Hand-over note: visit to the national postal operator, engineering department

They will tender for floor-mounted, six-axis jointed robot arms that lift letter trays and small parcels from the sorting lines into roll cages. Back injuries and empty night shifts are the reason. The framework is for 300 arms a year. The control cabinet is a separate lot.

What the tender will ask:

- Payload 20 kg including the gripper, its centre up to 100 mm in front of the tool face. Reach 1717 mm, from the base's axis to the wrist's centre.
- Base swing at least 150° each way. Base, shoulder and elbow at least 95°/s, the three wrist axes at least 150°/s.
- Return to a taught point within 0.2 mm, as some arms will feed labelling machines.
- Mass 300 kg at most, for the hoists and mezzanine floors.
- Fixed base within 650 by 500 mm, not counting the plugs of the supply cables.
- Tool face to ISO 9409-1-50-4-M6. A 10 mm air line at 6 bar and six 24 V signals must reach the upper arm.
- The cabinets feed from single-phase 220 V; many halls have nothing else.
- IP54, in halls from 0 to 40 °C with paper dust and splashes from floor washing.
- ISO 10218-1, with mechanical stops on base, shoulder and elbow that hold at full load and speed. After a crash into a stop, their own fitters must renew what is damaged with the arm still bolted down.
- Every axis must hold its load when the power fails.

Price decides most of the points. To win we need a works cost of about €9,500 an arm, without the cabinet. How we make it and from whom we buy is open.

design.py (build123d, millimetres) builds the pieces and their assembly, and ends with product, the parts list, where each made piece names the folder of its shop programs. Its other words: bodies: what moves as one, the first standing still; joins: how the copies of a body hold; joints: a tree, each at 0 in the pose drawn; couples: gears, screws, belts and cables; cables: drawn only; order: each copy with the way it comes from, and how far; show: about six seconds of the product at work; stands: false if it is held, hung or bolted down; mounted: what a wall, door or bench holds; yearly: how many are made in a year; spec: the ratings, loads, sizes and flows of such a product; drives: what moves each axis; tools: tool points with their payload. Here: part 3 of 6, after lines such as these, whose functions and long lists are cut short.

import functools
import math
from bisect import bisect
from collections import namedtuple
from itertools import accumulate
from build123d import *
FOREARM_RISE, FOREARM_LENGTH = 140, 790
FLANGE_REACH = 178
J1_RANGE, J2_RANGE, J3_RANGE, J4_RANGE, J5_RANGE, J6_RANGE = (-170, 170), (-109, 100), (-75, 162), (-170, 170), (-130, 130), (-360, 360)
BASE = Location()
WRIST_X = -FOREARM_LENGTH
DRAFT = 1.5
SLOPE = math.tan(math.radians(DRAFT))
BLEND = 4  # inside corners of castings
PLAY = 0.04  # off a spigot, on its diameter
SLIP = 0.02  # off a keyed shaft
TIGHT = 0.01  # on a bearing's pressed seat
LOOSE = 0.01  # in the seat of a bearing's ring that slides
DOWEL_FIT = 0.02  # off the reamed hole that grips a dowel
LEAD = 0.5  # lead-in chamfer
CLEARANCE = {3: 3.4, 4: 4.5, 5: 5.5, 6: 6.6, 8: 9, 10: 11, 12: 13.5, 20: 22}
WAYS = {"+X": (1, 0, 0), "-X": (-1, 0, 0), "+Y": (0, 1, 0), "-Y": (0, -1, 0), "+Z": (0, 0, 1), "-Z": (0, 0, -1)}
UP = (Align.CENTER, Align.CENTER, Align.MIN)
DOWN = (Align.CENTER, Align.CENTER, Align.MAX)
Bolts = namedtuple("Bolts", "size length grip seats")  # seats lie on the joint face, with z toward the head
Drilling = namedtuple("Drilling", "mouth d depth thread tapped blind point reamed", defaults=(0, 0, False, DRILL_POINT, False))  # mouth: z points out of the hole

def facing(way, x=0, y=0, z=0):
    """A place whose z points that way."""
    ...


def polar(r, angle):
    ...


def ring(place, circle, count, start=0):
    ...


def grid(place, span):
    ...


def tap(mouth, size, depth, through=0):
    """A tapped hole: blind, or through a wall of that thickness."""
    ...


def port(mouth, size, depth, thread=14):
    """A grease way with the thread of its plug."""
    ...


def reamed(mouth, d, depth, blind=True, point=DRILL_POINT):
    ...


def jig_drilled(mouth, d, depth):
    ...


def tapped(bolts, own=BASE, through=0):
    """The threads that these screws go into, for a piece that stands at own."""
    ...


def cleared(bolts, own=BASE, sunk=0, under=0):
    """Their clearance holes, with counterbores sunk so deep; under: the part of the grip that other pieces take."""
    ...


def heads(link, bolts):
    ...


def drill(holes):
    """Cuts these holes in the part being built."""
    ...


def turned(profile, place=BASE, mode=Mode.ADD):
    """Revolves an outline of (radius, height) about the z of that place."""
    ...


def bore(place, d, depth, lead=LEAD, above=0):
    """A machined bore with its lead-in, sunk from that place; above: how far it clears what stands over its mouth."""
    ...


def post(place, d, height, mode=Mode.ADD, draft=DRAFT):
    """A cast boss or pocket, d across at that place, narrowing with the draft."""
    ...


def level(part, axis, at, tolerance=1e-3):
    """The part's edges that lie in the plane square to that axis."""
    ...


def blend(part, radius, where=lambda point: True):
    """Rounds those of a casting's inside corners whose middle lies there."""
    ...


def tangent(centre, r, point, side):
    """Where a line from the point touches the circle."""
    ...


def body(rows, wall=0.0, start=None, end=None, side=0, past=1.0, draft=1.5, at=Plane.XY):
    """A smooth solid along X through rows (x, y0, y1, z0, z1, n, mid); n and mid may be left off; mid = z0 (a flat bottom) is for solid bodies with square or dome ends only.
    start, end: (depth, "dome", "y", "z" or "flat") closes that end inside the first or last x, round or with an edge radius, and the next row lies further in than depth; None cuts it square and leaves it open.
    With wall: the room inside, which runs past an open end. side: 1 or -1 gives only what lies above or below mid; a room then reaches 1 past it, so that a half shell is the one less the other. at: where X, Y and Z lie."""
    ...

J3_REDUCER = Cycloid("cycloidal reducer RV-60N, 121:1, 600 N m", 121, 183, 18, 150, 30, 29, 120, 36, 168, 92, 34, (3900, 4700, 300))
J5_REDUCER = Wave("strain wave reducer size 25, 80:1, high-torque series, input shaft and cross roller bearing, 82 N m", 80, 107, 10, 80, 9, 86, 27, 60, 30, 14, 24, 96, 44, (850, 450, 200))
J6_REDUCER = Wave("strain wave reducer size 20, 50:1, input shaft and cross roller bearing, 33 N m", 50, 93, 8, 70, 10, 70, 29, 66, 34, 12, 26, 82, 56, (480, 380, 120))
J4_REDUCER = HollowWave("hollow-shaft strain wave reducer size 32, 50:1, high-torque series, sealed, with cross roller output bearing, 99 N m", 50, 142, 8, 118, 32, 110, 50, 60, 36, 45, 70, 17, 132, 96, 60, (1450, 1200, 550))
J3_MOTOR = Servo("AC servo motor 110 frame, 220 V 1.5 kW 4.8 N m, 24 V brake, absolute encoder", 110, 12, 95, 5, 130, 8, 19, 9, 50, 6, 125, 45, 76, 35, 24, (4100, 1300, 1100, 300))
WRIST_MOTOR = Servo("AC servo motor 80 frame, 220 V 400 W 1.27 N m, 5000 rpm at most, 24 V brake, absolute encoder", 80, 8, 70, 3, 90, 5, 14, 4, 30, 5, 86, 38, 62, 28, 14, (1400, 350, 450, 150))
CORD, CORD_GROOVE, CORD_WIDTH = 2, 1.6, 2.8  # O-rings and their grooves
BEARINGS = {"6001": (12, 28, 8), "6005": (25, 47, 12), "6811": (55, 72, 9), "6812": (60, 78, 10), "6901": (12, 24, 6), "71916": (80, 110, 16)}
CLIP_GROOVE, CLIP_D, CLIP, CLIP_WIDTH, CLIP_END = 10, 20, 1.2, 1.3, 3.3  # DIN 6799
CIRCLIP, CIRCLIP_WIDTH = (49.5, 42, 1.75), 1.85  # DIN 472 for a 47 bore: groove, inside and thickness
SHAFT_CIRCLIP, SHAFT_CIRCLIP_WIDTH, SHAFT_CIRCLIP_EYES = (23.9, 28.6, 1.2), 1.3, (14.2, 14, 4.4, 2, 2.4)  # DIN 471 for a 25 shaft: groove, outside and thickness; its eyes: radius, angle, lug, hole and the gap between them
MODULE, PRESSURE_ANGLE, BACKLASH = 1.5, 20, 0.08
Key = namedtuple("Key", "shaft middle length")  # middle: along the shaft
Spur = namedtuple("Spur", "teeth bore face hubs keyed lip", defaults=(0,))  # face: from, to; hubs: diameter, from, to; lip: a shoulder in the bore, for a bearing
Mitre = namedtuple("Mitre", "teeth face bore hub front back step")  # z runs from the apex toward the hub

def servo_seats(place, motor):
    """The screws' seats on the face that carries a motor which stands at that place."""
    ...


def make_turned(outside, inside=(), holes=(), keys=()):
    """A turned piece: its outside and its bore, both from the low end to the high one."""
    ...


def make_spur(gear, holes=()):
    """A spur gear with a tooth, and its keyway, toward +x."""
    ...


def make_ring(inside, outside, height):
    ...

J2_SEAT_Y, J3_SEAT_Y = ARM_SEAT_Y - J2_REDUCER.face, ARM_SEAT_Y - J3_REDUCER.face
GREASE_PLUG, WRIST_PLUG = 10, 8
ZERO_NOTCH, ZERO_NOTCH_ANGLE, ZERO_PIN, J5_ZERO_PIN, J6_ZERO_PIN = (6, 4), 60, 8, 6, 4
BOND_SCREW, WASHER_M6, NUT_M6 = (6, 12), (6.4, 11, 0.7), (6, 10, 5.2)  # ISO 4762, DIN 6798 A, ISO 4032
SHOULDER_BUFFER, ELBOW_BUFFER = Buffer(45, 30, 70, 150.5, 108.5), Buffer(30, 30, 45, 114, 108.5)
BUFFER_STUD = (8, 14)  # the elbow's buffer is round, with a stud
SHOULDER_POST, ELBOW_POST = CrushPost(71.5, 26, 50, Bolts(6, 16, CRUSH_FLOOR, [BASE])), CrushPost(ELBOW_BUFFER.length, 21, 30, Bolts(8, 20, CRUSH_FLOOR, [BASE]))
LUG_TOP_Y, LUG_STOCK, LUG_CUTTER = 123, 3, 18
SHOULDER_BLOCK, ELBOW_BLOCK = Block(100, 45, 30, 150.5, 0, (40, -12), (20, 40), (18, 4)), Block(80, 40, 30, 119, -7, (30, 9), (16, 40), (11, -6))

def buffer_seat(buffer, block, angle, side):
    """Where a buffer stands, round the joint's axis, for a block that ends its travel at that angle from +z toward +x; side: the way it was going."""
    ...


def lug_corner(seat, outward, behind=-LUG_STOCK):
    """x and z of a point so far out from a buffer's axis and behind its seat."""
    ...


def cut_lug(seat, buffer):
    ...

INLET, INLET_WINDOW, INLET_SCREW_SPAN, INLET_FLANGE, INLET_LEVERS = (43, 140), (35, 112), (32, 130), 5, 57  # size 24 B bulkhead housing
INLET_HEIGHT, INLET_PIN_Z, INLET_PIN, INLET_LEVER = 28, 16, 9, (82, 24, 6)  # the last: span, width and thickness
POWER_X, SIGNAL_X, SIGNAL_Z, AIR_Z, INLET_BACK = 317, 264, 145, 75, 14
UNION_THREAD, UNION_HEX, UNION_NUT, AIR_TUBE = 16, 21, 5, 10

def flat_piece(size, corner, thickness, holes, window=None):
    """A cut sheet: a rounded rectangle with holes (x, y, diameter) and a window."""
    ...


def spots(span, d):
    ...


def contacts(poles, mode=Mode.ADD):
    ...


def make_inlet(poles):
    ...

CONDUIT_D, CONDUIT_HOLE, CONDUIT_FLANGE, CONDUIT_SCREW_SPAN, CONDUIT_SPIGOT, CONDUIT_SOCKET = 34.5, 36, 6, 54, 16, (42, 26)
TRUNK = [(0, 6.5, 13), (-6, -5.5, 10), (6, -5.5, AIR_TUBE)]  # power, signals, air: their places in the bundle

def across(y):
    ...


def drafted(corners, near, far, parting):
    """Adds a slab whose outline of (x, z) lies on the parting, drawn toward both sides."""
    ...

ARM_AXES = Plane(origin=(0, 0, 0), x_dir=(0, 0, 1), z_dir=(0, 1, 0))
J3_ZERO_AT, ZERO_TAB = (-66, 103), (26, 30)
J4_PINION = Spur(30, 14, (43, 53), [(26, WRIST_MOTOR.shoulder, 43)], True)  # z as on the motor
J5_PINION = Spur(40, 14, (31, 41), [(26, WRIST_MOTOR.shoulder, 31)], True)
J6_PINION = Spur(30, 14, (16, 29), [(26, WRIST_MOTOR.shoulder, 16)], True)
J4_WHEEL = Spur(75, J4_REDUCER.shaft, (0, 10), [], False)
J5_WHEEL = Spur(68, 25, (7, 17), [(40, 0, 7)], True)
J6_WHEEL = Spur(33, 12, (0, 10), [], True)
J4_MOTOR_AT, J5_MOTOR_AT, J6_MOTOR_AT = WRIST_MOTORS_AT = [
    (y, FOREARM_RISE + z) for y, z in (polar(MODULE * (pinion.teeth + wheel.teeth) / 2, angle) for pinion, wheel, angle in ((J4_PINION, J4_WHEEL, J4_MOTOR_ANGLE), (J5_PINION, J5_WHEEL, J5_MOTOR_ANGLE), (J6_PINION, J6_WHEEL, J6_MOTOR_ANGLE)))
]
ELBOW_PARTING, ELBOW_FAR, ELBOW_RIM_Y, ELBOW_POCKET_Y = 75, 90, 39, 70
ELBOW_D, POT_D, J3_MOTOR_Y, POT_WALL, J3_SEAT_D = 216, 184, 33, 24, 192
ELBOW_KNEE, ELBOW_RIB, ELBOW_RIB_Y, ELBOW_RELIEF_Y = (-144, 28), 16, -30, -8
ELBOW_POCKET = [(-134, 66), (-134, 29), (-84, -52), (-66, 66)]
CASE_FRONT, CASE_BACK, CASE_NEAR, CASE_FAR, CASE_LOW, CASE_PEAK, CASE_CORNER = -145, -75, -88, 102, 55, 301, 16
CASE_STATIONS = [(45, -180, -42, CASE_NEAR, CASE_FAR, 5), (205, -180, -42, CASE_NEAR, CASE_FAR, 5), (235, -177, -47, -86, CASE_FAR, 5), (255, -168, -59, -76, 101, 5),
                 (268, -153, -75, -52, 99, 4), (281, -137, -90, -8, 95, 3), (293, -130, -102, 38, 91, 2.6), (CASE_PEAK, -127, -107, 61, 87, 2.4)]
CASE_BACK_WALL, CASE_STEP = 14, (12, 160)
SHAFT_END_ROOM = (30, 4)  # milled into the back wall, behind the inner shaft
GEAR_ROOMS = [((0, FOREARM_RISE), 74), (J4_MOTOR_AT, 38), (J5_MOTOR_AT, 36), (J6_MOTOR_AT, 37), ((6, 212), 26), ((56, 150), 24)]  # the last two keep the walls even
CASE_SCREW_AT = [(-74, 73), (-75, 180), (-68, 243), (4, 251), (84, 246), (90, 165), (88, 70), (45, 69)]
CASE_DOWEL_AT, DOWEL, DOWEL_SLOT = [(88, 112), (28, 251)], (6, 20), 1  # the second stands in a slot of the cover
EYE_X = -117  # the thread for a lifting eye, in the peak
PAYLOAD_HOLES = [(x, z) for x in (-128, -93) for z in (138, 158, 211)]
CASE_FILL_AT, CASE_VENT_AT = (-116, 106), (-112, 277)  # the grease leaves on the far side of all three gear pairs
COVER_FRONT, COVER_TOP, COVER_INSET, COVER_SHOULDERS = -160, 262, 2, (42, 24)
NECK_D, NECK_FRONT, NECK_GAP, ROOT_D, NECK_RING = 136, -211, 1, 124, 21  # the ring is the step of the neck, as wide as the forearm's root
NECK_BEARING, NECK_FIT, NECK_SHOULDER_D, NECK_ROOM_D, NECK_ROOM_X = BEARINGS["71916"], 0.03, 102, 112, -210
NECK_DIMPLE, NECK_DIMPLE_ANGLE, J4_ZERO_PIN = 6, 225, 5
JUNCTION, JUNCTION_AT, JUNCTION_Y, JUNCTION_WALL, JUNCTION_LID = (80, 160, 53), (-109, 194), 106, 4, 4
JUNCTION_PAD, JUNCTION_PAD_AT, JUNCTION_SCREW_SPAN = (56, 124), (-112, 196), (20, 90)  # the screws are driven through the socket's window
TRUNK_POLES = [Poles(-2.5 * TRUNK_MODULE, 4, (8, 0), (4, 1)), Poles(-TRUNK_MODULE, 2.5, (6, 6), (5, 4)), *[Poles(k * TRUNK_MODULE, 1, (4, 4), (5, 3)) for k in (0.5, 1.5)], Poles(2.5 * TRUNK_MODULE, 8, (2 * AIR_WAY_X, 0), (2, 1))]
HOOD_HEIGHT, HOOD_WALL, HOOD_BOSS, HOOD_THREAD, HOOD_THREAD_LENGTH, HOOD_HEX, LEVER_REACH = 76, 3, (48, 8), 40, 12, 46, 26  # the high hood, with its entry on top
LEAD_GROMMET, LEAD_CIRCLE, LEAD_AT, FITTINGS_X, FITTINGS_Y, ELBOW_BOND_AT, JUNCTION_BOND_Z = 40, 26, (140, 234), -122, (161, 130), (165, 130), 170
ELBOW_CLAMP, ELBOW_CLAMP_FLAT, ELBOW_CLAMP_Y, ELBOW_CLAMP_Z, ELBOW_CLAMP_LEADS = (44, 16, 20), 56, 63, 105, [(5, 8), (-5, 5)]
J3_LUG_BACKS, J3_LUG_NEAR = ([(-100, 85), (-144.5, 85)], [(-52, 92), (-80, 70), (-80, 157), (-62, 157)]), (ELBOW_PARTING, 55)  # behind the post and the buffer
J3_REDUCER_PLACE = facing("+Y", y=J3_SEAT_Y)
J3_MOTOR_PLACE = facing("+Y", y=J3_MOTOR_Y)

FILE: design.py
J4_MOTOR_PLACE, J5_MOTOR_PLACE, J6_MOTOR_PLACE = WRIST_MOTOR_PLACES = [facing("-X", CASE_BACK, *at) * Rot(0, 0, turn) for at, turn in zip(WRIST_MOTORS_AT, (-90, -90, 180))]
J4_REDUCER_PLACE = facing("-X", CASE_FRONT, 0, FOREARM_RISE)
J4_WHEEL_PLACE = facing("+X", CASE_FRONT + J4_REDUCER.input_seat, 0, FOREARM_RISE)
NECK_PLACE = facing("-X", NECK_FRONT, 0, FOREARM_RISE)
NECK_END = NECK_PLACE * Pos(0, 0, NECK_RING)
JUNCTION_BACK, JUNCTION_SEAT = JUNCTION_AT[0] + JUNCTION[2] / 2, facing("+Y", JUNCTION_PAD_AT[0], JUNCTION_Y, JUNCTION_PAD_AT[1])
JUNCTION_PLACE = facing("-X", JUNCTION_BACK, JUNCTION_Y + JUNCTION[0] / 2, JUNCTION_AT[1])
JUNCTION_LID_PLACE = JUNCTION_PLACE * Pos(0, 0, JUNCTION[2])
TRUNK_PLACE = facing("+Y", JUNCTION_AT[0], JUNCTION_Y + JUNCTION[0], JUNCTION_AT[1])
HOOD_ENTRY = TRUNK_PLACE * Pos(0, 0, INLET_HEIGHT + HOOD_HEIGHT)
ELBOW_CLAMP_PLACE = Pos(0, ELBOW_CLAMP_Y, ELBOW_CLAMP_Z) * Rot(0, 0, 90)
J3_CASE_SCREWS = Bolts(8, 35, J3_REDUCER.flange, ring(J3_REDUCER_PLACE, J3_REDUCER.case_circle, 16, 11.25))
J3_MOTOR_SCREWS = Bolts(8, 25, J3_MOTOR.flange, servo_seats(J3_MOTOR_PLACE, J3_MOTOR))

ELBOW_POST_PLACE, ELBOW_BUFFER_PLACE = J3_BUFFER_SEATS = [buffer_seat(ELBOW_BUFFER, ELBOW_BLOCK, 180 - limit, side) for limit, side in zip(J3_RANGE, (1, -1))]
ELBOW_POST_SCREW = ELBOW_POST.screw._replace(seats=[ELBOW_POST_PLACE])
WRIST_MOTOR_SCREWS = Bolts(5, 16, WRIST_MOTOR.flange, [seat for place in WRIST_MOTOR_PLACES for seat in servo_seats(place, WRIST_MOTOR)])
J4_CASE_SCREWS = Bolts(5, 16, J4_REDUCER.flange, ring(facing("+X", CASE_FRONT, 0, FOREARM_RISE), J4_REDUCER.case_circle, 12, 15))
J4_WHEEL_SCREWS = Bolts(4, 12, 5.5, ring(BASE, J4_REDUCER.input_circle, 6))  # from the wheel's seat
JUNCTION_SCREWS = Bolts(5, 16, JUNCTION_WALL, grid(facing("+Y", JUNCTION_AT[0], JUNCTION_Y, JUNCTION_AT[1]), JUNCTION_SCREW_SPAN))
JUNCTION_LID_SCREWS = Bolts(4, 12, JUNCTION_LID, grid(JUNCTION_LID_PLACE, (JUNCTION[0] - 12, JUNCTION[1] - 12)))
SOCKET_SCREWS = Bolts(4, 10, INLET_FLANGE, grid(TRUNK_PLACE, INLET_SCREW_SPAN))
ELBOW_CLAMP_SCREWS = Bolts(5, 30, ELBOW_CLAMP[2], ring(ELBOW_CLAMP_PLACE, ELBOW_CLAMP[0] - 14, 2))
CASE_SCREWS = Bolts(8, 20, 7, [facing("-X", CASE_FRONT, y, z) for y, z in CASE_SCREW_AT])
CASE_FILL = facing("-Y", CASE_FILL_AT[0], CASE_NEAR, CASE_FILL_AT[1])
CASE_VENT = Pos(CASE_VENT_AT[0], J5_MOTOR_AT[0], CASE_VENT_AT[1])
J3_VENT = facing("+X", ELBOW_D / 2, J3_MOTOR_Y + POT_WALL + 5)
ELBOW_BOND, JUNCTION_BOND = facing("+X", JUNCTION_BACK, *ELBOW_BOND_AT), facing("+Y", JUNCTION_AT[0], JUNCTION_Y, JUNCTION_BOND_Z)
LEAD_EXIT = facing("+X", JUNCTION_BACK, *LEAD_AT)
USER_SOCKET, AIR_OUTLET = (Pos(FITTINGS_X, y, JUNCTION_AT[1] + JUNCTION[1] / 2) for y in FITTINGS_Y)
JUNCTION_THREADS = [*tapped(JUNCTION_LID_SCREWS, JUNCTION_PLACE), *tapped(SOCKET_SCREWS, JUNCTION_PLACE, JUNCTION_WALL)]
# Their places in the grommet, from the far side over the top: two each for J6, J5, J4 and, at the bottom, J3; the thinner ones are the encoders'
LEADS = [(*polar(LEAD_CIRCLE / 2, 45 * k - 22.5), d) for k, d in enumerate((5, 6, 5, 6, 6, 5, 8, 5))]
NECK_MARK = Pos(NECK_FRONT + NECK_DIMPLE, 0, FOREARM_RISE) * Rot(NECK_DIMPLE_ANGLE, 0, 0) * facing("+Y", y=NECK_D / 2)


def gripped(mouth, dowel):
    """The hole that half of this dowel is pressed into."""
    return reamed(mouth, dowel[0] - DOWEL_FIT, dowel[1] / 2 + 1)


# One screw of the J6 motor stands behind the inner shaft, and its thread runs through the thinner wall there.
WRIST_MOTOR_HOLES = [
    tap(h.mouth, h.thread, 0, CASE_BACK_WALL - SHAFT_END_ROOM[1]) if math.hypot(h.mouth.position.Y, h.mouth.position.Z - FOREARM_RISE) < SHAFT_END_ROOM[0] / 2 else h for h in tapped(WRIST_MOTOR_SCREWS)
]
ELBOW_HOLES = [
    *tapped(J3_CASE_SCREWS), *tapped(J3_MOTOR_SCREWS), *WRIST_MOTOR_HOLES, *tapped(JUNCTION_SCREWS), *tapped(CASE_SCREWS), tap(JUNCTION_BOND, BOND_SCREW[0], 10),
    *[gripped(facing("-X", CASE_FRONT, y, z), DOWEL) for y, z in CASE_DOWEL_AT], reamed(facing("+Y", J3_ZERO_AT[0], LUG_TOP_Y, J3_ZERO_AT[1]), ZERO_PIN, 16),
]
ELBOW_JIG_HOLES = [
    *[tap(facing("-Y", x, CASE_NEAR - 1, z), 6, 9) for x, z in PAYLOAD_HOLES], tap(Pos(EYE_X, ELBOW_PARTING, CASE_PEAK), 10, 18), *tapped(ELBOW_POST_SCREW), tap(ELBOW_BUFFER_PLACE, BUFFER_STUD[0], BUFFER_STUD[1] + 2),
    tap(CASE_FILL * Pos(0, 0, 1), GREASE_PLUG, 0, 24), port(CASE_VENT, GREASE_PLUG, 32, 23), port(J3_VENT, GREASE_PLUG, 38), *tapped(ELBOW_CLAMP_SCREWS),
]
GEAR_COVER_HOLES = [
    *cleared(CASE_SCREWS, sunk=CASE_FRONT - COVER_FRONT - CASE_SCREWS.grip), *tapped(J4_CASE_SCREWS), reamed(facing("+X", CASE_FRONT, *CASE_DOWEL_AT[0]), DOWEL[0], CASE_FRONT - COVER_FRONT, blind=False),
]
NECK_JIG_HOLES = [jig_drilled(NECK_MARK, NECK_DIMPLE, 3), jig_drilled(facing("+Y", NECK_FRONT + 10, NECK_D / 2, FOREARM_RISE), J4_ZERO_PIN, 4)]


def case_outline(x, inset, top, shoulders):
    """The gear case's floor and sides, seen along the forearm and drawn away from the elbow's parting."""
    near, far = SLOPE * (ELBOW_PARTING - CASE_NEAR), SLOPE * (CASE_FAR - ELBOW_PARTING)
    y0, y1 = CASE_NEAR + inset, CASE_FAR - inset
    with BuildSketch(Plane.YZ.offset(x)) as outline:
        Polygon((y0, CASE_LOW + near), (ELBOW_PARTING, CASE_LOW), (y1, CASE_LOW + far), (y1, top), (y0, top), align=None)
        for corner, radius in zip(((y0, CASE_LOW), (y1, CASE_LOW), (y0, top), (y1, top)), (CASE_CORNER, CASE_CORNER, *shoulders)):
            fillet(vertices().sort_by_distance((*corner, 0))[0], radius)
    return outline.sketch


@functools.cache
def elbow_casting(stock=0):
    """The elbow housing as it leaves the sand, parted in its web, without its cores."""
    parting, lean = ELBOW_PARTING, math.tan(math.radians(1.05))
    touch = tangent((0, 0), ELBOW_D / 2 - 1, ELBOW_KNEE, 1)
    near, far = facing("-Y", y=parting), facing("+Y", y=parting)
    with BuildPart() as part:
        # Boss and web
        post(near, ELBOW_D, parting - ELBOW_RIM_Y)
        post(far, ELBOW_D, ELBOW_FAR - parting)
        fillet(level(part, "Y", ELBOW_RIM_Y), 5)
        drafted([touch, (0, 0), (CASE_BACK - 10, CASE_LOW + 12), (ELBOW_KNEE[0], CASE_LOW + 12), ELBOW_KNEE], ELBOW_RIM_Y, ELBOW_FAR, parting)
        # Front rib, which rises toward the gear case
        with BuildPart() as rib:
            x, z = ELBOW_KNEE[0] + 0.5, ELBOW_KNEE[1]
            drafted([(x, CASE_LOW + 12), (x, z), (touch[0] + 0.5, touch[1]), (touch[0] + ELBOW_RIB, touch[1] + 9), (x + ELBOW_RIB + 1, z + 5), (x + ELBOW_RIB + 1, CASE_LOW + 12)], ELBOW_RIB_Y, parting, parting)
            with BuildSketch(Plane.YZ):
                Polygon((ELBOW_RIB_Y - 1, z + 8), (ELBOW_RIB_Y - 1, -ELBOW_D), (ELBOW_RIM_Y, -ELBOW_D), (ELBOW_RIM_Y, touch[1] - 6), align=None)
            extrude(amount=-ELBOW_D, mode=Mode.SUBTRACT)
        # The pocket between rib and pot
        with BuildSketch(across(ELBOW_RIB_Y - 1)):
            Polygon(*ELBOW_POCKET, align=None)
            fillet(vertices(), 6)
        extrude(amount=ELBOW_RIB_Y - 1 - ELBOW_POCKET_Y, taper=DRAFT, mode=Mode.SUBTRACT)
        post(near, POT_D + 2, parting - J3_MOTOR_Y + stock)
        post(far, J3_SEAT_D + 2, J3_SEAT_Y - parting + stock, draft=3)
        # Gear case, whose shoulders round off into a peak
        with BuildPart() as case:
            add(body([(*station, parting) for station in CASE_STATIONS], at=ARM_AXES))
            extrude(case_outline(2 * CASE_FRONT, -2, CASE_PEAK + 20, (2, 2)), amount=-2 * CASE_FRONT, mode=Mode.INTERSECT)
            with BuildSketch():
                front, back, low, high = CASE_FRONT - stock * 0.6, CASE_BACK + 2, CASE_NEAR - 1, CASE_FAR + 1
                bulge = lean * (parting - low)
                middle = [(front - bulge, parting)] if stock else []
                Polygon((front, low), (back, low), (back + bulge, parting), (back + bulge - lean * (high - parting), high), (front - bool(stock) * (bulge - lean * (high - parting)), high), *middle, align=None)
            extrude(amount=CASE_PEAK + 10, mode=Mode.INTERSECT)
        # Lugs of the stops, and the pad of the junction box
        half = ELBOW_BUFFER.width / 2
        drafted([lug_corner(J3_BUFFER_SEATS[0], half + 1.5), lug_corner(J3_BUFFER_SEATS[0], -half - 3), *J3_LUG_BACKS[0]], J3_LUG_NEAR[0], LUG_TOP_Y, parting)
        drafted([lug_corner(J3_BUFFER_SEATS[1], -half - 3), lug_corner(J3_BUFFER_SEATS[1], half + 3), *J3_LUG_BACKS[1][::-1]], J3_LUG_NEAR[1], LUG_TOP_Y, parting)
        with BuildSketch(Plane(JUNCTION_SEAT).offset(ELBOW_FAR + 6 - JUNCTION_Y)):
            RectangleRounded(JUNCTION_PAD[0] + 2, JUNCTION_PAD[1] + 2, 6)
        extrude(amount=JUNCTION_Y - ELBOW_FAR - 6 + stock, taper=4)
    return part.part


@functools.cache
def case_room():
    """The gear case's core."""
    with BuildPart() as part:
        with BuildSketch(Plane.YZ.offset(CASE_BACK - CASE_BACK_WALL)):
            for centre, radius in GEAR_ROOMS:
                with Locations(centre):
                    Circle(radius)
        extrude(amount=CASE_FRONT - CASE_BACK - 20)
    return part.part


def case_back_outline(x):
    """What is milled of the gear case's back: all but the corner beside the boss."""
    with BuildSketch(Plane.YZ.offset(x)) as outline:
        Polygon((CASE_NEAR - 20, CASE_LOW - 15), (CASE_STEP[0], CASE_LOW - 15), CASE_STEP, (CASE_FAR + 20, CASE_STEP[1]), (CASE_FAR + 20, CASE_PEAK), (CASE_NEAR - 20, CASE_PEAK), align=None)
    return outline.sketch


def make_elbow_housing():
    with BuildPart() as part:
        add(elbow_casting())
        add(case_room(), mode=Mode.SUBTRACT)
        extrude(case_back_outline(CASE_BACK), amount=8, mode=Mode.SUBTRACT)
        for centre in WRIST_MOTORS_AT:
            bore(facing("+X", CASE_BACK, *centre), WRIST_MOTOR.pilot, CASE_BACK_WALL)
        bore(J3_REDUCER_PLACE * Pos(0, 0, J3_REDUCER.flange), J3_SEAT_D + 4, J3_REDUCER.flange, 0)
        bore(J3_REDUCER_PLACE, J3_REDUCER.body, J3_SEAT_Y - J3_MOTOR_Y - POT_WALL, 1)
        bore(facing("-Y", y=ELBOW_RELIEF_Y), POT_D + 2, J3_MOTOR_Y - ELBOW_RELIEF_Y, 0)
        bore(facing("-Y", y=J3_MOTOR_Y), J3_MOTOR.pilot, POT_WALL)
        bore(facing("-X", CASE_BACK - CASE_BACK_WALL, 0, FOREARM_RISE), *SHAFT_END_ROOM, 0)
        for seat in J3_BUFFER_SEATS:
            cut_lug(seat, ELBOW_BUFFER)
        with Locations(ELBOW_CLAMP_PLACE):
            Box(ELBOW_CLAMP_FLAT, ELBOW_CLAMP_FLAT, ELBOW_D / 2 - ELBOW_CLAMP_Z + 1, align=UP, mode=Mode.SUBTRACT)
        drill(ELBOW_HOLES + ELBOW_JIG_HOLES)
    return part.part


@functools.cache
def gear_cover_casting(stock=0):
    """The gear case's cover with the neck of the roll, as it leaves the sand, parted at its joint face."""
    outline = case_outline(CASE_FRONT, COVER_INSET, COVER_TOP, COVER_SHOULDERS)
    with BuildPart() as part:
        extrude(outline, amount=COVER_FRONT - CASE_FRONT, taper=2)
        fillet(level(part, "X", COVER_FRONT), 3)
        post(facing("-X", COVER_FRONT, 0, FOREARM_RISE), NECK_D, COVER_FRONT - NECK_FRONT + NECK_RING + stock)
        fillet(level(part, "X", COVER_FRONT).filter_by(lambda e: e.geom_type == GeomType.CIRCLE and abs(e.radius - NECK_D / 2) < 0.01), 3)
        if stock:
            extrude(outline, amount=stock)
        post(NECK_END * Pos(0, 0, 4) * Rot(180, 0, 0), NECK_SHOULDER_D - 5, CASE_FRONT - NECK_FRONT + NECK_RING + 8, Mode.SUBTRACT)
    return part.part


def dowel_slot():
    """The slot of the cover's second dowel, on the joint face; it points at the first."""
    first, second = (Vector(CASE_FRONT, y, z) for y, z in CASE_DOWEL_AT)
    with BuildSketch(Plane(second, first - second, (1, 0, 0))) as outline:
        SlotCenterToCenter(DOWEL_SLOT, DOWEL[0])
    return outline.sketch


def make_gear_cover():
    with BuildPart() as part:
        add(gear_cover_casting())
        turned([(ROOT_D / 2, 0), (NECK_D / 2, 0), (NECK_D / 2, NECK_RING), (ROOT_D / 2 - LEAD, NECK_RING), (ROOT_D / 2, NECK_RING - LEAD)], NECK_PLACE, Mode.SUBTRACT)
        back = facing("+X", CASE_FRONT, 0, FOREARM_RISE)
        bore(back, J4_REDUCER.body_d, J4_REDUCER.body + 1, 1)
        bore(back, NECK_ROOM_D, CASE_FRONT - NECK_ROOM_X, 0)
        bore(back, NECK_SHOULDER_D, CASE_FRONT - NECK_FRONT + NECK_RING, 0)
        bore(NECK_END, NECK_BEARING[1] - NECK_FIT, NECK_BEARING[2])
        extrude(dowel_slot(), amount=-DOWEL[1] / 2 - 1, mode=Mode.SUBTRACT)
        drill(GEAR_COVER_HOLES + NECK_JIG_HOLES)
    return part.part


def make_junction_box():
    """A die-cast enclosure: z = 0 is its bottom, toward the motors; its -x wall lies on the gear case, and its -y wall is on top."""
    (w, h, depth), wall, own = JUNCTION, JUNCTION_WALL, JUNCTION_PLACE.inverse()
    with BuildPart() as part:
        with BuildSketch():
            RectangleRounded(w, h, 6)
        extrude(amount=depth)
        with BuildSketch(Plane.XY.offset(wall)):
            RectangleRounded(w - 2 * wall, h - 2 * wall, 3)
            with GridLocations(w - 10, h - 10, 2, 2):
                RectangleRounded(12, 12, 5, mode=Mode.SUBTRACT)
        extrude(amount=depth, mode=Mode.SUBTRACT)
        with BuildSketch(Plane(own * TRUNK_PLACE)):
            RectangleRounded(*INLET_WINDOW, 3)
        extrude(amount=-wall, mode=Mode.SUBTRACT)
        drill([*cleared(JUNCTION_SCREWS, JUNCTION_PLACE), *JUNCTION_THREADS, *[Drilling(own * place, CLEARANCE[BOND_SCREW[0]], wall) for place in (JUNCTION_BOND * Pos(0, 0, wall), ELBOW_BOND)],
               Drilling(own * LEAD_EXIT, LEAD_GROMMET, wall), *[Drilling(own * place, UNION_THREAD + 0.4, wall) for place in (USER_SOCKET, AIR_OUTLET)]])
    return part.part


def make_junction_lid():
    return flat_piece(JUNCTION[:2], 6, JUNCTION_LID, spots((JUNCTION[0] - 12, JUNCTION[1] - 12), CLEARANCE[4]))


def make_trunk_socket():
    """The bulkhead housing, with its two levers shut along the hood."""
    span, width, thickness = INLET_LEVER
    with BuildPart() as part:
        add(make_inlet(TRUNK_POLES))
        with Locations((0, 0, INLET_PIN_Z)):
            with GridLocations(INLET_LEVERS - thickness, span, 2, 2):
                Box(thickness, width, LEVER_REACH, align=UP)
    return part.part


def make_trunk_plug():
    """The hood with its modules; z as on the socket."""
    (width, length), top, (boss_d, boss) = (INLET[0], INLET_WINDOW[1] + 8), INLET_HEIGHT + HOOD_HEIGHT, HOOD_BOSS
    with BuildPart() as part:
        with BuildSketch(Plane.XY.offset(INLET_HEIGHT)):
            RectangleRounded(width, length, 5)
        extrude(amount=HOOD_HEIGHT - boss)
        fillet(level(part, "Z", top - boss), HOOD_WALL)
        with Locations((0, 0, top)):
            Cylinder(boss_d / 2, 2 * boss, align=DOWN)
        with BuildSketch(Plane.XY.offset(INLET_HEIGHT)):
            RectangleRounded(*INLET_WINDOW, 3)
        extrude(amount=INLET_PIN_Z + 1 - INLET_HEIGHT)
        contacts(TRUNK_POLES, Mode.SUBTRACT)
        with BuildSketch(Plane.XY.offset(INLET_HEIGHT + INLET_BACK)):
            RectangleRounded(width - 2 * HOOD_WALL, length - 2 * HOOD_WALL, 2)
        extrude(amount=HOOD_HEIGHT - INLET_BACK - HOOD_THREAD_LENGTH, mode=Mode.SUBTRACT)
        bore(Pos(0, 0, top), HOOD_THREAD, HOOD_THREAD_LENGTH, 0)
    return part.part


def make_hood_gland():
    """It takes the conduit's end and grips the lines that come out of it; z = 0 is the hood's top."""
    d, height = CONDUIT_SOCKET
    with BuildPart() as part:
        with BuildSketch():
            RegularPolygon(HOOD_HEX / 2, 6, major_radius=False)
        extrude(amount=CONDUIT_FLANGE)
        turned([(0, -HOOD_THREAD_LENGTH), (HOOD_THREAD / 2, -HOOD_THREAD_LENGTH), (HOOD_THREAD / 2, 0), (d / 2, 0), (d / 2, height), (CONDUIT_D / 2, height), (CONDUIT_D / 2, CONDUIT_FLANGE), (0, CONDUIT_FLANGE)])
        drill([Drilling(Pos(u, w, CONDUIT_FLANGE), line, CONDUIT_FLANGE + HOOD_THREAD_LENGTH) for u, w, line in TRUNK])
    return part.part


def make_elbow_clamp():
    width, depth, height = ELBOW_CLAMP
    with BuildPart() as part:
        Box(width, depth, height, align=UP)
        fillet(part.edges().filter_by(Axis.Z), 3)
        drill([Drilling(facing("+Y", u, depth / 2, height / 2), d, depth) for u, d in ELBOW_CLAMP_LEADS] + cleared(ELBOW_CLAMP_SCREWS, ELBOW_CLAMP_PLACE))
    return part.part


J4_WHEEL_HOLES = cleared(J4_WHEEL_SCREWS, sunk=J4_WHEEL.face[1] - J4_WHEEL_SCREWS.grip)
J6_PINION_HOLES = [tap(facing("+Y", 0, J6_PINION.hubs[0][0] / 2, 10), 4, 0, (J6_PINION.hubs[0][0] - J6_PINION.bore) / 2 + 1)]


def make_j4_pinion():
    return make_spur(J4_PINION)


def make_j5_pinion():
    return make_spur(J5_PINION)


def make_j6_pinion():
    return make_spur(J6_PINION, J6_PINION_HOLES)


def make_j4_wheel():
    return make_spur(J4_WHEEL, J4_WHEEL_HOLES)


def make_j5_wheel():
    return make_spur(J5_WHEEL)


def make_j6_wheel():
    return make_spur(J6_WHEEL)


# ---------------------------------------------------------------- roll hub and forearm
ROOT_PILOT, ROLL_FLANGE, SPIGOT = 76, 12, 4
# The hub goes into the neck from behind, on its reducer. The flange goes in from the front with the neck's bearing, and is screwed to the hub; z of both runs from the reducer's output.
ROLL_HUB_PLACE = J4_REDUCER_PLACE * Pos(0, 0, J4_REDUCER.face)
ROLL_HUB_D, ROLL_HUB_RIM, ROLL_JOINT_Z, ROLL_PILOT, ROLL_FLANGE_BORE = 108, 8, 18, 54, 48
NECK_SHIM = (80.1, 88, NECK_GAP)  # ground to give the bearing its preload
ROLL_FLANGE_Z = CASE_FRONT - NECK_FRONT + NECK_RING + NECK_GAP - J4_REDUCER.face
ROLL_LENGTH = ROLL_FLANGE_Z + ROLL_FLANGE
ROOT_RECESS_Z = ROLL_LENGTH - SPIGOT - 0.5
NECK_BEARING_PLACE = NECK_END * Pos(0, 0, -NECK_BEARING[2])
FOREARM_PLACE = ROLL_HUB_PLACE * Pos(0, 0, ROLL_LENGTH)
# The tube shaft's rear bearing is sealed, and slides in the hub as the forearm warms; a seal behind it keeps the grease in the gear case
REAR_SEAT_D, REAR_SEAT_Z, REAR_FLOAT, REAR_SEAL, TUBE_SEAL, SHAFT_WAY_D = BEARINGS["6005"][1] + LOOSE, 6, 2, (25, 40, 7), (28, 40, 7), 34
ROLL_HUB_LENGTH = REAR_SEAT_Z + BEARINGS["6005"][2] + 2 * REAR_FLOAT
# One dowel clocks the forearm on the roll flange, in a hole with a little play, and one the wrist carrier on the forearm
ROLL_DOWEL, ROLL_DOWEL_RADIUS, ROLL_DOWEL_ANGLE, DOWEL_PLAY = (6, 16), 44, 22.5, 0.1
COLLAR_X, COLLAR_D, COLLAR_PILOT, COLLAR = 135, 108, 74, 11  # from the wrist's centre
COLLAR_SCREW_CIRCLE, COLLAR_LEAN = 96, 10  # its screws lean outward in four pairs, so that a straight driver clears the forearm
FOREARM_END = FOREARM_LENGTH + NECK_FRONT - NECK_RING - NECK_GAP - ROLL_FLANGE - COLLAR_X
ROOT_FLANGE, FLUTE, FLUTE_RISE = 20, (17, 110), 2  # width and length of the ways for screw heads, and the angle at which they run out
FOREARM_WASHER, COLLAR_WASHER, SEAT_CUTTER, SEAT_STOCK = (8.4, 15, 1.6), (5.3, 9, 1), 6, 2  # ISO 7092, on seats that are milled from the side
SLEEVE_FLANGE = 9  # the bearing sleeve's flange is the pilot between forearm and wrist carrier
FOREARM_CURVE = [(ROOT_D / 2 - 1, ROOT_FLANGE), (55.5, 42), (50.5, 72), (48.4, 110), (47.2, 150), (41.8, FOREARM_END - 16)]
FOREARM_ROOM = [(29, -SPIGOT - 4), (29, 12), (40, 55), (33, FOREARM_END - 50), (25, FOREARM_END - 24), (25, FOREARM_END + 8)]
FOREARM_BOSSES = [("-Y", 32, 73, 18), ("-Y", 338, 52, 24), ("+Y", 338, 52, 24)]  # way, along, height and diameter
ROLL_HUB_SCREWS = Bolts(6, 16, ROLL_HUB_RIM, ring(ROLL_HUB_PLACE, J4_REDUCER.output_circle, 8))
ROLL_FLANGE_SCREWS = Bolts(6, 30, 21, ring(ROLL_HUB_PLACE * Pos(0, 0, ROLL_JOINT_Z), 64, 12))
FOREARM_SCREWS = Bolts(8, 30, ROOT_FLANGE, ring(FOREARM_PLACE, 108, 8, 22.5))
COLLAR_PLACE = facing("+X", WRIST_X + COLLAR_X, 0, FOREARM_RISE)
CARRIER_PLACE = Pos(WRIST_X, 0, FOREARM_RISE)
COLLAR_SCREWS = Bolts(5, 20, 7.5, [COLLAR_PLACE * Rot(0, 0, 90 * k) * Pos(*polar(COLLAR_SCREW_CIRCLE / 2, off)) * Rot(0, COLLAR_LEAN, 0) for k in range(4) for off in (-22.5, 22.5)])
COLLAR_DOWEL = COLLAR_PLACE * Pos(ROLL_DOWEL_RADIUS, 0)
ROOT_DOWEL = FOREARM_PLACE * Pos(*polar(ROLL_DOWEL_RADIUS, ROLL_DOWEL_ANGLE))
SLEEVE_SCREWS = Bolts(4, 16, SLEEVE_FLANGE, ring(COLLAR_PLACE * Pos(0, 0, SPIGOT) * Rot(180, 0, 0), 63, 4, 45))
ROLL_HUB_HOLES = [*cleared(ROLL_HUB_SCREWS, ROLL_HUB_PLACE), *tapped(ROLL_FLANGE_SCREWS, ROLL_HUB_PLACE)]
ROLL_FLANGE_HOLES = [
    *cleared(ROLL_FLANGE_SCREWS, ROLL_HUB_PLACE, sunk=ROOT_RECESS_Z - ROLL_JOINT_Z - ROLL_FLANGE_SCREWS.grip), *tapped(FOREARM_SCREWS, ROLL_HUB_PLACE, ROLL_FLANGE),
    Drilling(ROLL_HUB_PLACE.inverse() * ROOT_DOWEL, ROLL_DOWEL[0] + DOWEL_PLAY, ROLL_DOWEL[1] / 2 + 1, blind=True),
]
ROLL_FLANGE_ZERO = jig_drilled(facing("+X", ROOT_D / 2, 0, ROLL_FLANGE_Z + ROLL_FLANGE / 2), J4_ZERO_PIN, 4)
FOREARM_HOLES = [
    *[Drilling(FOREARM_PLACE.inverse() * seat * Rot(180, 0, 0), CLEARANCE[FOREARM_SCREWS.size], FOREARM_SCREWS.grip) for seat in FOREARM_SCREWS.seats],
    *[tap(facing(way, 0, WAYS[way][1] * height, z), 8, 10) for way, z, height, _ in FOREARM_BOSSES], *tapped(SLEEVE_SCREWS, FOREARM_PLACE),
    *[gripped(FOREARM_PLACE.inverse() * place * Rot(180, 0, 0), ROLL_DOWEL) for place in (ROOT_DOWEL, COLLAR_DOWEL)],
]
COLLAR_HOLES = cleared(COLLAR_SCREWS, FOREARM_PLACE, under=-1)


def roll_hub_profile():
    """Outside and bore; z = 0 lies on the reducer's output."""
    spigot, r, boss, pilot, seal, seat = (J4_REDUCER.pilot - PLAY) / 2, ROLL_HUB_D / 2, NECK_BEARING[0] / 2, (ROLL_PILOT - SLIP) / 2, REAR_SEAL[1] / 2, REAR_SEAT_D / 2
    floor = REAR_SEAL[2] - SPIGOT
    return ([(spigot - LEAD, -SPIGOT), (spigot, LEAD - SPIGOT), (spigot, 0), (r - LEAD, 0), (r, LEAD), (r, ROLL_HUB_RIM), (boss + 1.5, ROLL_HUB_RIM), (boss, ROLL_HUB_RIM + 1.5), (boss, ROLL_JOINT_Z), (pilot, ROLL_JOINT_Z),
             (pilot, ROLL_HUB_LENGTH - LEAD), (pilot - LEAD, ROLL_HUB_LENGTH)],
            [(seal + LEAD, -SPIGOT), (seal, LEAD - SPIGOT), (seal, floor), (SHAFT_WAY_D / 2, floor), (SHAFT_WAY_D / 2, REAR_SEAT_Z), (seat, REAR_SEAT_Z), (seat, ROLL_HUB_LENGTH - 1), (seat + 1, ROLL_HUB_LENGTH)])


def make_roll_hub():
    return make_turned(*roll_hub_profile(), ROLL_HUB_HOLES)


def roll_flange_profile():
    """Outside and bore; z as on the hub."""
    seat, r, pilot, way, recess = (NECK_BEARING[0] + TIGHT) / 2, ROOT_D / 2, ROLL_PILOT / 2, ROLL_FLANGE_BORE / 2, ROOT_PILOT / 2
    floor = ROLL_HUB_LENGTH + 0.5
    return ([(seat - 1, ROLL_JOINT_Z), (seat, ROLL_JOINT_Z + 2), (seat, ROLL_FLANGE_Z), (r - LEAD, ROLL_FLANGE_Z), (r, ROLL_FLANGE_Z + LEAD), (r, ROLL_LENGTH - 1.5), (r - 1.5, ROLL_LENGTH)],
            [(pilot + LEAD, ROLL_JOINT_Z), (pilot, ROLL_JOINT_Z + LEAD), (pilot, floor), (way, floor), (way, ROOT_RECESS_Z - 1), (way + 1, ROOT_RECESS_Z), (recess, ROOT_RECESS_Z), (recess, ROLL_LENGTH - LEAD), (recess + LEAD, ROLL_LENGTH)])


def make_roll_flange():
    return make_turned(*roll_flange_profile(), [*ROLL_FLANGE_HOLES, ROLL_FLANGE_ZERO])


def forearm_ends(stock=0):
    """The two milled ends, each from the inside to the rim of its flange."""
    root = (ROOT_PILOT - PLAY) / 2
    spigot = [(root + stock, -SPIGOT - stock), (root + stock + 0.5, -stock - 1)] if stock else [(root - LEAD, -SPIGOT), (root, LEAD - SPIGOT), (root, 0)]
    return [*spigot, (ROOT_D / 2, -stock)], [(COLLAR_PILOT / 2, FOREARM_END + 1.4 * stock), (COLLAR_D / 2, FOREARM_END + stock)]

@functools.cache
def forearm_casting(stock=0):
    """The forearm as it leaves the sand, parted through its axis and its bosses, without its core; z runs toward the wrist."""
    root, collar = forearm_ends(stock)
    tip = 0.8 * stock
    with BuildPart() as part:
        with BuildSketch(Plane.XZ):
            with BuildLine():
                Polyline(*FOREARM_CURVE[-2:], (COLLAR_D / 2 - 2, FOREARM_END - 13), (COLLAR_D / 2, FOREARM_END - 11), *collar[::-1], (0, collar[0][1] + tip), (0, root[0][1] - tip), *root, (ROOT_D / 2, ROOT_FLANGE - 2), FOREARM_CURVE[0])
                Spline(*FOREARM_CURVE[:-1], tangents=[Vector(FOREARM_CURVE[k + 1]) - Vector(FOREARM_CURVE[k]) for k in (0, -2)])
            make_face()
        revolve(axis=Axis.Z)
        for way, z, height, d in FOREARM_BOSSES:
            post(facing(way, 0, WAYS[way][1] * 36, z), d + 2, height - 36, draft=12 if height < 60 else 4)
        blend(part, BLEND - 1, lambda p: ROOT_FLANGE < p.Z < FOREARM_CURVE[-1][1] - 1)
    return part.part


def forearm_flutes():
    """The ways for the screws' heads behind the root flange, which a ring core leaves."""
    (width, length), head = FLUTE, heads(FOREARM_PLACE.inverse(), FOREARM_SCREWS)[0].position
    with BuildPart() as part:
        with BuildSketch(Plane.XY.offset(head.Z + SEAT_STOCK)) as section:
            with Locations((math.hypot(head.X, head.Y) + width / 2, 0)):
                SlotOverall(2 * width, width)
        flute = extrude(section.sketch, amount=length, dir=(math.tan(math.radians(FLUTE_RISE)), 0, 1), mode=Mode.PRIVATE)
        with PolarLocations(0, len(FOREARM_SCREWS.seats), 22.5):
            add(flute)
    return part.part


def washer_pockets(way):
    """The outlines, on their floors, of the pockets that are milled from that side to seat the washers: at the root those that face it, at the collar those that lean across it."""
    side, pockets = Vector(WAYS[way]), []
    for bolts, (_, d, _), length, off in ((FOREARM_SCREWS, FOREARM_WASHER, 8, 0), (COLLAR_SCREWS, COLLAR_WASHER, 11, 45)):
        for head in heads(FOREARM_PLACE.inverse(), bolts):
            if off < Vector(head.position.X, head.position.Y).get_angle(side) < off + 45:
                with BuildSketch(Plane((head * Pos(0, 0, length / 2)).position - side * (d / 2 + 0.5), Plane(head).z_dir, side)) as pocket:
                    RectangleRounded(length, d + SEAT_CUTTER + 1, SEAT_CUTTER / 2 + 0.5)
                pockets.append(pocket.sketch.face())
    return pockets


def forearm_room():
    with BuildPart() as part:
        turned([(0, FOREARM_ROOM[0][1]), *FOREARM_ROOM, (0, FOREARM_ROOM[-1][1])])
    return part.part


def make_forearm():
    with BuildPart() as part:
        add(forearm_casting())
        add([forearm_room(), forearm_flutes()], mode=Mode.SUBTRACT)
        for way in ("+X", "-X", "+Y", "-Y"):
            extrude(washer_pockets(way), amount=ROOT_D / 4, mode=Mode.SUBTRACT)
        bore(Pos(0, 0, FOREARM_END), COLLAR_PILOT, SPIGOT)
        drill(FOREARM_HOLES + COLLAR_HOLES)
    return part.part


# ---------------------------------------------------------------- shafts; z runs from the wrist's centre toward the elbow
SMALL_MITRE = Mitre(20, 6, 12, 21, 12, 27, 15.5)
DRIVING_MITRE = Mitre(32, 8, 25, 38, 29, 45, 31)
DRIVEN_MITRE = Mitre(32, 8, 14, 28, 20, 34, 17.5)
THRUST_WASHER = (12.2, 24, 2)
NEEDLE_BEARING, NEEDLE_SEAL, NEEDLE_SEAT = (12.03, 16, 10), (12, 16, 3), 13.5  # HK 1210 and G 12x16x3
# The front bearing holds the tube shaft along its axis. It sits with its seal in a sleeve on the forearm, so that the wrist slides off both shafts as a whole
MITRE_SHIM = (25.1, 31, 3)
FRONT_BEARING_Z = DRIVING_MITRE.back + MITRE_SHIM[2]
FRONT_SEAL_Z = FRONT_BEARING_Z + BEARINGS["6005"][2] + 1
SLEEVE_D, SLEEVE_PLAY, SLEEVE_FRONT, SLEEVE_BACK, SLEEVE_GROOVE_Z = 54, 0.2, 43, COLLAR_X + SPIGOT, 70
ROLL_HUB_Z = FOREARM_LENGTH + CASE_FRONT - J4_REDUCER.face
REAR_BEARING_Z, REAR_LAND_Z = ROLL_HUB_Z - ROLL_HUB_LENGTH + REAR_FLOAT, ROLL_HUB_Z + SPIGOT + 4  # the rear seal runs on the ground tail, which is hardened as far as this
J5_WHEEL_Z = FOREARM_LENGTH + CASE_FRONT + 22
WHEEL_GROOVES_Z = J5_WHEEL_Z - SHAFT_CIRCLIP_WIDTH, J5_WHEEL_Z + J5_WHEEL.face[1]
SHAFT_TUBE_D, SHAFT_TUBE_BORE, SHAFT_TUBE_SEAT, SHAFT_TUBE_FRONT, SHAFT_TUBE_BACK = 30, 15, 25, DRIVING_MITRE.front, J5_WHEEL_Z + 20
# The quench bows the tube: it is straightened to 0.1 run-out, and then all its seats and lands are ground in one holding.
SEAL_LAND = 16  # induction hardened to 55 HRC and plunge ground to Ra 0.4, without lead
J6_WHEEL_Z = SHAFT_TUBE_BACK + THRUST_WASHER[2]
SHAFT_D = 12
TUBE_KEYS = [Key(25, DRIVING_MITRE.back - 7.5, 12), Key(25, J5_WHEEL_Z + 8.5, 14)]
MITRE_KEY = Key(SHAFT_D, 20, 10)
INNER_KEYS = [MITRE_KEY, Key(SHAFT_D, J6_WHEEL_Z + 5, 8)]
INNER_CLIP_Z = J6_WHEEL_Z + J6_WHEEL.face[1]
SHAFTS = facing("+X", WRIST_X, 0, FOREARM_RISE)


def tube_outside():
    r, land, seat, hub, width = SHAFT_TUBE_D / 2, TUBE_SEAL[0] / 2, (SHAFT_TUBE_SEAT + TIGHT) / 2, (SHAFT_TUBE_SEAT - SLIP) / 2, BEARINGS["6005"][2]
    end = lambda tip, shoulder, way: [(hub - LEAD, tip), (hub, tip + way * LEAD), (hub, shoulder - way * width), (seat, shoulder - way * (width - LEAD)), (seat, shoulder), (land - LEAD, shoulder),
                                      (land, shoulder + way * 1.5), (land, shoulder + way * SEAL_LAND), (r, shoulder + way * (SEAL_LAND + 1))]
    return end(SHAFT_TUBE_FRONT, FRONT_BEARING_Z + width, 1) + end(SHAFT_TUBE_BACK, REAR_BEARING_Z, -1)[::-1]


def tube_inside():
    r, seat = SHAFT_TUBE_BORE / 2, NEEDLE_BEARING[1] / 2 - TIGHT
    end = [(seat + 0.3, 0), (seat, 0.3), (seat, NEEDLE_SEAT), (r, NEEDLE_SEAT)]
    return [(radius, SHAFT_TUBE_FRONT + z) for radius, z in end] + [(radius, SHAFT_TUBE_BACK - z) for radius, z in end[::-1]]


def sleeve_profile():
    """The bearing sleeve's outside and bore, without their grooves."""
    r, pilot, seat, seal = (SLEEVE_D - SLEEVE_PLAY) / 2, (COLLAR_PILOT - PLAY) / 2, (BEARINGS["6005"][1] - TIGHT) / 2, TUBE_SEAL[1] / 2
    flange, shoulder, floor = SLEEVE_BACK - SLEEVE_FLANGE, FRONT_SEAL_Z - 1, FRONT_SEAL_Z + TUBE_SEAL[2]
    return ([(r - 1, SLEEVE_FRONT), (r, SLEEVE_FRONT + 1), (r, flange), (pilot - LEAD, flange), (pilot, flange + LEAD), (pilot, SLEEVE_BACK - LEAD), (pilot - LEAD, SLEEVE_BACK)],
            [(seat + LEAD, SLEEVE_FRONT), (seat, SLEEVE_FRONT + LEAD), (seat, shoulder), (seal + LEAD, shoulder), (seal, shoulder + LEAD), (seal, floor), (SHAFT_WAY_D / 2, floor), (SHAFT_WAY_D / 2, SLEEVE_BACK)])


SLEEVE_HOLES = cleared(SLEEVE_SCREWS, SHAFTS)


def make_bearing_sleeve():
    with BuildPart() as part:
        add(make_turned(*sleeve_profile(), SLEEVE_HOLES))
        add(Pos(0, 0, SLEEVE_GROOVE_Z) * make_ring(SLEEVE_D - 2 * CORD_GROOVE, SLEEVE_D, CORD_WIDTH), mode=Mode.SUBTRACT)
        bore(Pos(0, 0, FRONT_BEARING_Z), CIRCLIP[0], CIRCLIP_WIDTH, 0)
    return part.part


def make_tube_shaft():
    with BuildPart() as part:
        add(make_turned(tube_outside(), tube_inside(), keys=TUBE_KEYS))
        add([Pos(0, 0, z) * make_ring(SHAFT_CIRCLIP[0], SHAFT_TUBE_D, SHAFT_CIRCLIP_WIDTH) for z in WHEEL_GROOVES_Z], mode=Mode.SUBTRACT)
    return part.part


def plain_end(d, z):
    return [(d / 2 - LEAD, z), (d / 2, z + LEAD)]


def clip_end(d, z):
    """A shaft's end, from the groove of its clip at z."""
    return [(d / 2, z), (CLIP_GROOVE / 2, z), (CLIP_GROOVE / 2, z + CLIP_WIDTH), (d / 2, z + CLIP_WIDTH), (d / 2, z + CLIP_END - LEAD), (d / 2 - LEAD, z + CLIP_END)]


INNER_OUTSIDE = plain_end(SHAFT_D, SMALL_MITRE.front) + clip_end(SHAFT_D, INNER_CLIP_Z)


def make_inner_shaft():
    return make_turned(INNER_OUTSIDE, keys=INNER_KEYS)


# ---------------------------------------------------------------- wrist
DRUM_D, DRUM_SIDE = 111, 44
CARRIER_NECK = [(33, 30), (33, 68), (37, 82), (42, 97), (42, COLLAR_X - COLLAR - 3)]
CARRIER_ROOM = [(23, -DRUM_D / 2 - 2), (23, 72), (30, 100), (30, COLLAR_X + 4)]
CARRIER_RECESS = SLEEVE_FLANGE - SPIGOT + SLEEVE_SCREWS.size + 1.5  # takes the sleeve's flange and its screws' heads
WINDOW_BORE, END_CAP, END_CAP_X = 52, 7, -47
MITRE_ROOM_D, MITRE_ROOM_Y = 58, -SMALL_MITRE.back
CHEEK_IN, CHEEK_OUT, CHEEK_BORE, NEAR_CHEEK_R, WRIST_TAPER = 47, 72, 112, 54, 9
NOSE_X, NOSE_SEAT_X, NOSE_ROOM_D, NOSE_ROOM_X = -140, -128, 38, -72
WRIST_ROWS = [(-146, -52, 52, -52, 52, 2, 0), (-126, -54, 54, -53, 53, 2.1, 0), (-100, -62, 65, -57, 57, 2.6, 0), (-70, -72, 82, -65, 65, 3.4, 0), (-40, -78, 92, -71, 71, 4.5, 0), (-12, -80, 95, -73, 73, 5, 0), (73, -80, 95, -73, 73, 5, 0)]
BRIDGE = [(-58, 0), (-58.5, 14), (-72, 30), (-94.5, 44), (-120, 57), (-150, 78)]  # follows the carrier's neck at both ends of the bend
SIDE_GEAR = Spur(30, 12, (3, 12), [(15.5, 0, 3)], True)
SIDE_CENTRES = MODULE * SIDE_GEAR.teeth
SIDE_RADII, POCKET_RADII, POCKET_FLOOR = (50, 42), (38, 29.5), 58  # about the bend axis and about the side shaft
SIDE_COVER, SIDE_COVER_FULLNESS, SIDE_COVER_RECESS, SIDE_PLUG_Z = 17, 3, (26, 2.5), 14  # a solid cast dome, which rounds the cheek off
CARTRIDGE_D, CARTRIDGE_PILOT, CARTRIDGE_BORE = 55, 34, 20
# The cheek bearing is shut in between the fork's shoulder and a lip of the cartridge, with a little float; its seat stays tight to 60 deg C
CARTRIDGE_LIP, CARTRIDGE_TOP, CHEEK_FLOAT, CHEEK_FIT = 58, POCKET_FLOOR + 2, 0.3, 0.03
SIDE_CLIP_Z = POCKET_FLOOR + SIDE_GEAR.face[1]
SIDE_KEYS = [MITRE_KEY, Key(SHAFT_D, POCKET_FLOOR + 6.5, 8)]
SIDE_COLLAR_D, SIDE_COLLAR_Z = 15, (SMALL_MITRE.back + BEARINGS["6901"][2], POCKET_FLOOR - BEARINGS["6901"][2])  # both bearings are pressed up to it
SIDE_SHAFT_OUTSIDE = [*plain_end(SHAFT_D - SLIP, SMALL_MITRE.front), (SHAFT_D / 2 - SLIP / 2, SMALL_MITRE.back), (SHAFT_D / 2 + TIGHT / 2, SMALL_MITRE.back + LEAD),
                      *[(d / 2, z) for z, pair in zip(SIDE_COLLAR_Z, ((SHAFT_D + TIGHT, SIDE_COLLAR_D), (SIDE_COLLAR_D, SHAFT_D + TIGHT))) for d in pair],
                      (SHAFT_D / 2 + TIGHT / 2, POCKET_FLOOR - LEAD), (SHAFT_D / 2 - SLIP / 2, POCKET_FLOOR), *clip_end(SHAFT_D - SLIP, SIDE_CLIP_Z)]
# The cheek bearing centres the fork; the bend cover has play in it, and is screwed to it last.
BEND_COVER_D, BEND_COVER, BEND_COVER_PLAY, BEND_COVER_CIRCLE = 139, 14, 0.3, 125
J5_ZERO_BOSS, J6_ZERO_RADIUS, NOSE_PORT, FLANGE_DOWEL = 16, 39, (-108, 53), (5, 12)
NOSE_RING_LENGTH, FLANGE_D, FLANGE_LENGTH = 21, 86, 20
# A crest swells out of the near cheek: along, its two sides, and its height
CREST, CREST_FOOT = [(-98, -62, -44, 52), (-74, -67, -48, 60), (-45, -69, -50, 63), (-8, -70, -50, 66), (34, -70, -50, 66)], 28
# Witness marks: one in the crest, one at the nose
MARK_D, CREST_MARK_AT, NOSE_MARK_AT = 4, (-8, -67, 58), (-134, 54, 220)  # the last: along, radius and angle
TOOL_CIRCLE, TOOL_RECESS, TOOL_DOWEL, TOOL_RIM = 50, (31.5, 6), 6, (63, 7)  # ISO 9409-1-50-4-M6; the flange's screws lie behind the rim

CARTRIDGE_PLACES = [facing("-Y"), facing("-Y", -2 * SIDE_CENTRES)]
IDLER_AXIS = facing("-Y", -SIDE_CENTRES)
J5_REDUCER_PLACE = facing("+Y", y=DRUM_SIDE)
J6_REDUCER_PLACE = facing("-X", NOSE_SEAT_X)
BEND_COVER_PLACE = facing("+Y", y=CHEEK_OUT)
SIDE_COVER_PLACE = facing("-Y", y=-CHEEK_OUT)
NOSE_RING_PLACE = J6_REDUCER_PLACE * Pos(0, 0, J6_REDUCER.flange)
FLANGE_PLACE = facing("-X", FLANGE_LENGTH - FLANGE_REACH)
FLANGE_SEAT = J6_REDUCER.face - NOSE_SEAT_X - FLANGE_REACH + FLANGE_LENGTH
BEND_SEAT = DRUM_SIDE + J5_REDUCER.face - CHEEK_OUT
J5_CASE_SCREWS = Bolts(5, 20, J5_REDUCER.flange, ring(J5_REDUCER_PLACE, J5_REDUCER.case_circle, 8, 22.5))
J5_OUTPUT_SCREWS = Bolts(6, 16, 5.5, ring(J5_REDUCER_PLACE * Pos(0, 0, J5_REDUCER.face), J5_REDUCER.output_circle, 8, 22.5))
BEND_COVER_SCREWS = Bolts(5, 20, 8.5, ring(BEND_COVER_PLACE, BEND_COVER_CIRCLE, 8, 22.5))
CARTRIDGE_SCREWS = [Bolts(4, 16, 9.5, ring(place * Pos(0, 0, DRUM_SIDE), 43, 4, 45)) for place in CARTRIDGE_PLACES]
SIDE_SCREW_AT = [*[polar(44, a) for a in (-100, -35, 35, 100)], *[(x - 2 * SIDE_CENTRES, z) for x, z in (polar(34.5, a) for a in (-150, -90, 90, 150))]]
SIDE_COVER_SCREWS = Bolts(4, 12, 5.5, [SIDE_COVER_PLACE * Pos(x, z) for x, z in SIDE_SCREW_AT])
NOSE_SCREWS = Bolts(4, 30, J6_REDUCER.flange + 14, ring(J6_REDUCER_PLACE, J6_REDUCER.case_circle, 8, 22.5))
FLANGE_SCREWS = Bolts(4, 12, 5, ring(J6_REDUCER_PLACE * Pos(0, 0, J6_REDUCER.face), J6_REDUCER.output_circle, 8, 22.5))
SIDE_PLUGS = [SIDE_COVER_PLACE * Pos(x, z, SIDE_PLUG_Z) for x, z in ((0, 0), (-2 * SIDE_CENTRES, 0), (-19, -22))]
# Each room of mitre gears has a grease inlet underneath and an outlet on top.
CARRIER_PORTS, NOSE_PORTS = ([facing(way, x, 0, WAYS[way][2] * z) for way in ("-Z", "+Z")] for x, z in ((0, DRUM_D / 2), NOSE_PORT))
J5_ZERO = facing("+Y", BEND_COVER_CIRCLE / 2)
FLANGE_DOWEL_PLACE = J6_REDUCER_PLACE * Pos(J6_REDUCER.output_circle / 2, 0, J6_REDUCER.face)
CARRIER_HOLES = [
    *tapped(J5_CASE_SCREWS), *tapped(CARTRIDGE_SCREWS[0]),
    reamed(CARRIER_PLACE.inverse() * COLLAR_DOWEL, ROLL_DOWEL[0], ROLL_DOWEL[1] / 2 + 1), reamed(J5_ZERO * Pos(0, 0, DRUM_SIDE), J5_ZERO_PIN, 10),
]
CARRIER_JIG_HOLES = [
    *[port(mouth, WRIST_PLUG, (DRUM_D - MITRE_ROOM_D) / 2 + 1, 10) for mouth in CARRIER_PORTS],
    *[tap(CARRIER_PLACE.inverse() * seat * Pos(0, 0, 1), COLLAR_SCREWS.size, 0, COLLAR + 5) for seat in COLLAR_SCREWS.seats],
]
WRIST_HOLES = [
    *tapped(BEND_COVER_SCREWS), *tapped(SIDE_COVER_SCREWS), *tapped(NOSE_SCREWS), reamed(IDLER_AXIS * Pos(0, 0, POCKET_FLOOR), SHAFT_D, POCKET_FLOOR - CHEEK_IN, blind=False),
    reamed(J5_ZERO * Pos(0, 0, CHEEK_OUT), J5_ZERO_PIN, CHEEK_OUT - CHEEK_IN, blind=False),
]
WRIST_MARKS = [facing("-Y", *CREST_MARK_AT), Rot(NOSE_MARK_AT[2], 0, 0) * facing("+Y", *NOSE_MARK_AT[:2])]
WRIST_JIG_HOLES = [*tapped(CARTRIDGE_SCREWS[1]), *[jig_drilled(mouth, MARK_D, 3) for mouth in WRIST_MARKS], *[port(mouth, WRIST_PLUG, NOSE_PORT[1] - NOSE_ROOM_D / 2 + 1) for mouth in NOSE_PORTS]]
SIDE_COVER_HOLES = [
    *[Drilling(facing("-Z", x, y), CLEARANCE[SIDE_COVER_SCREWS.size], SIDE_COVER) for x, y in SIDE_SCREW_AT],
    *[tap(SIDE_COVER_PLACE.inverse() * place * facing("-Z", z=-SIDE_PLUG_Z), WRIST_PLUG, 0, SIDE_COVER + 1) for place in SIDE_PLUGS],
]
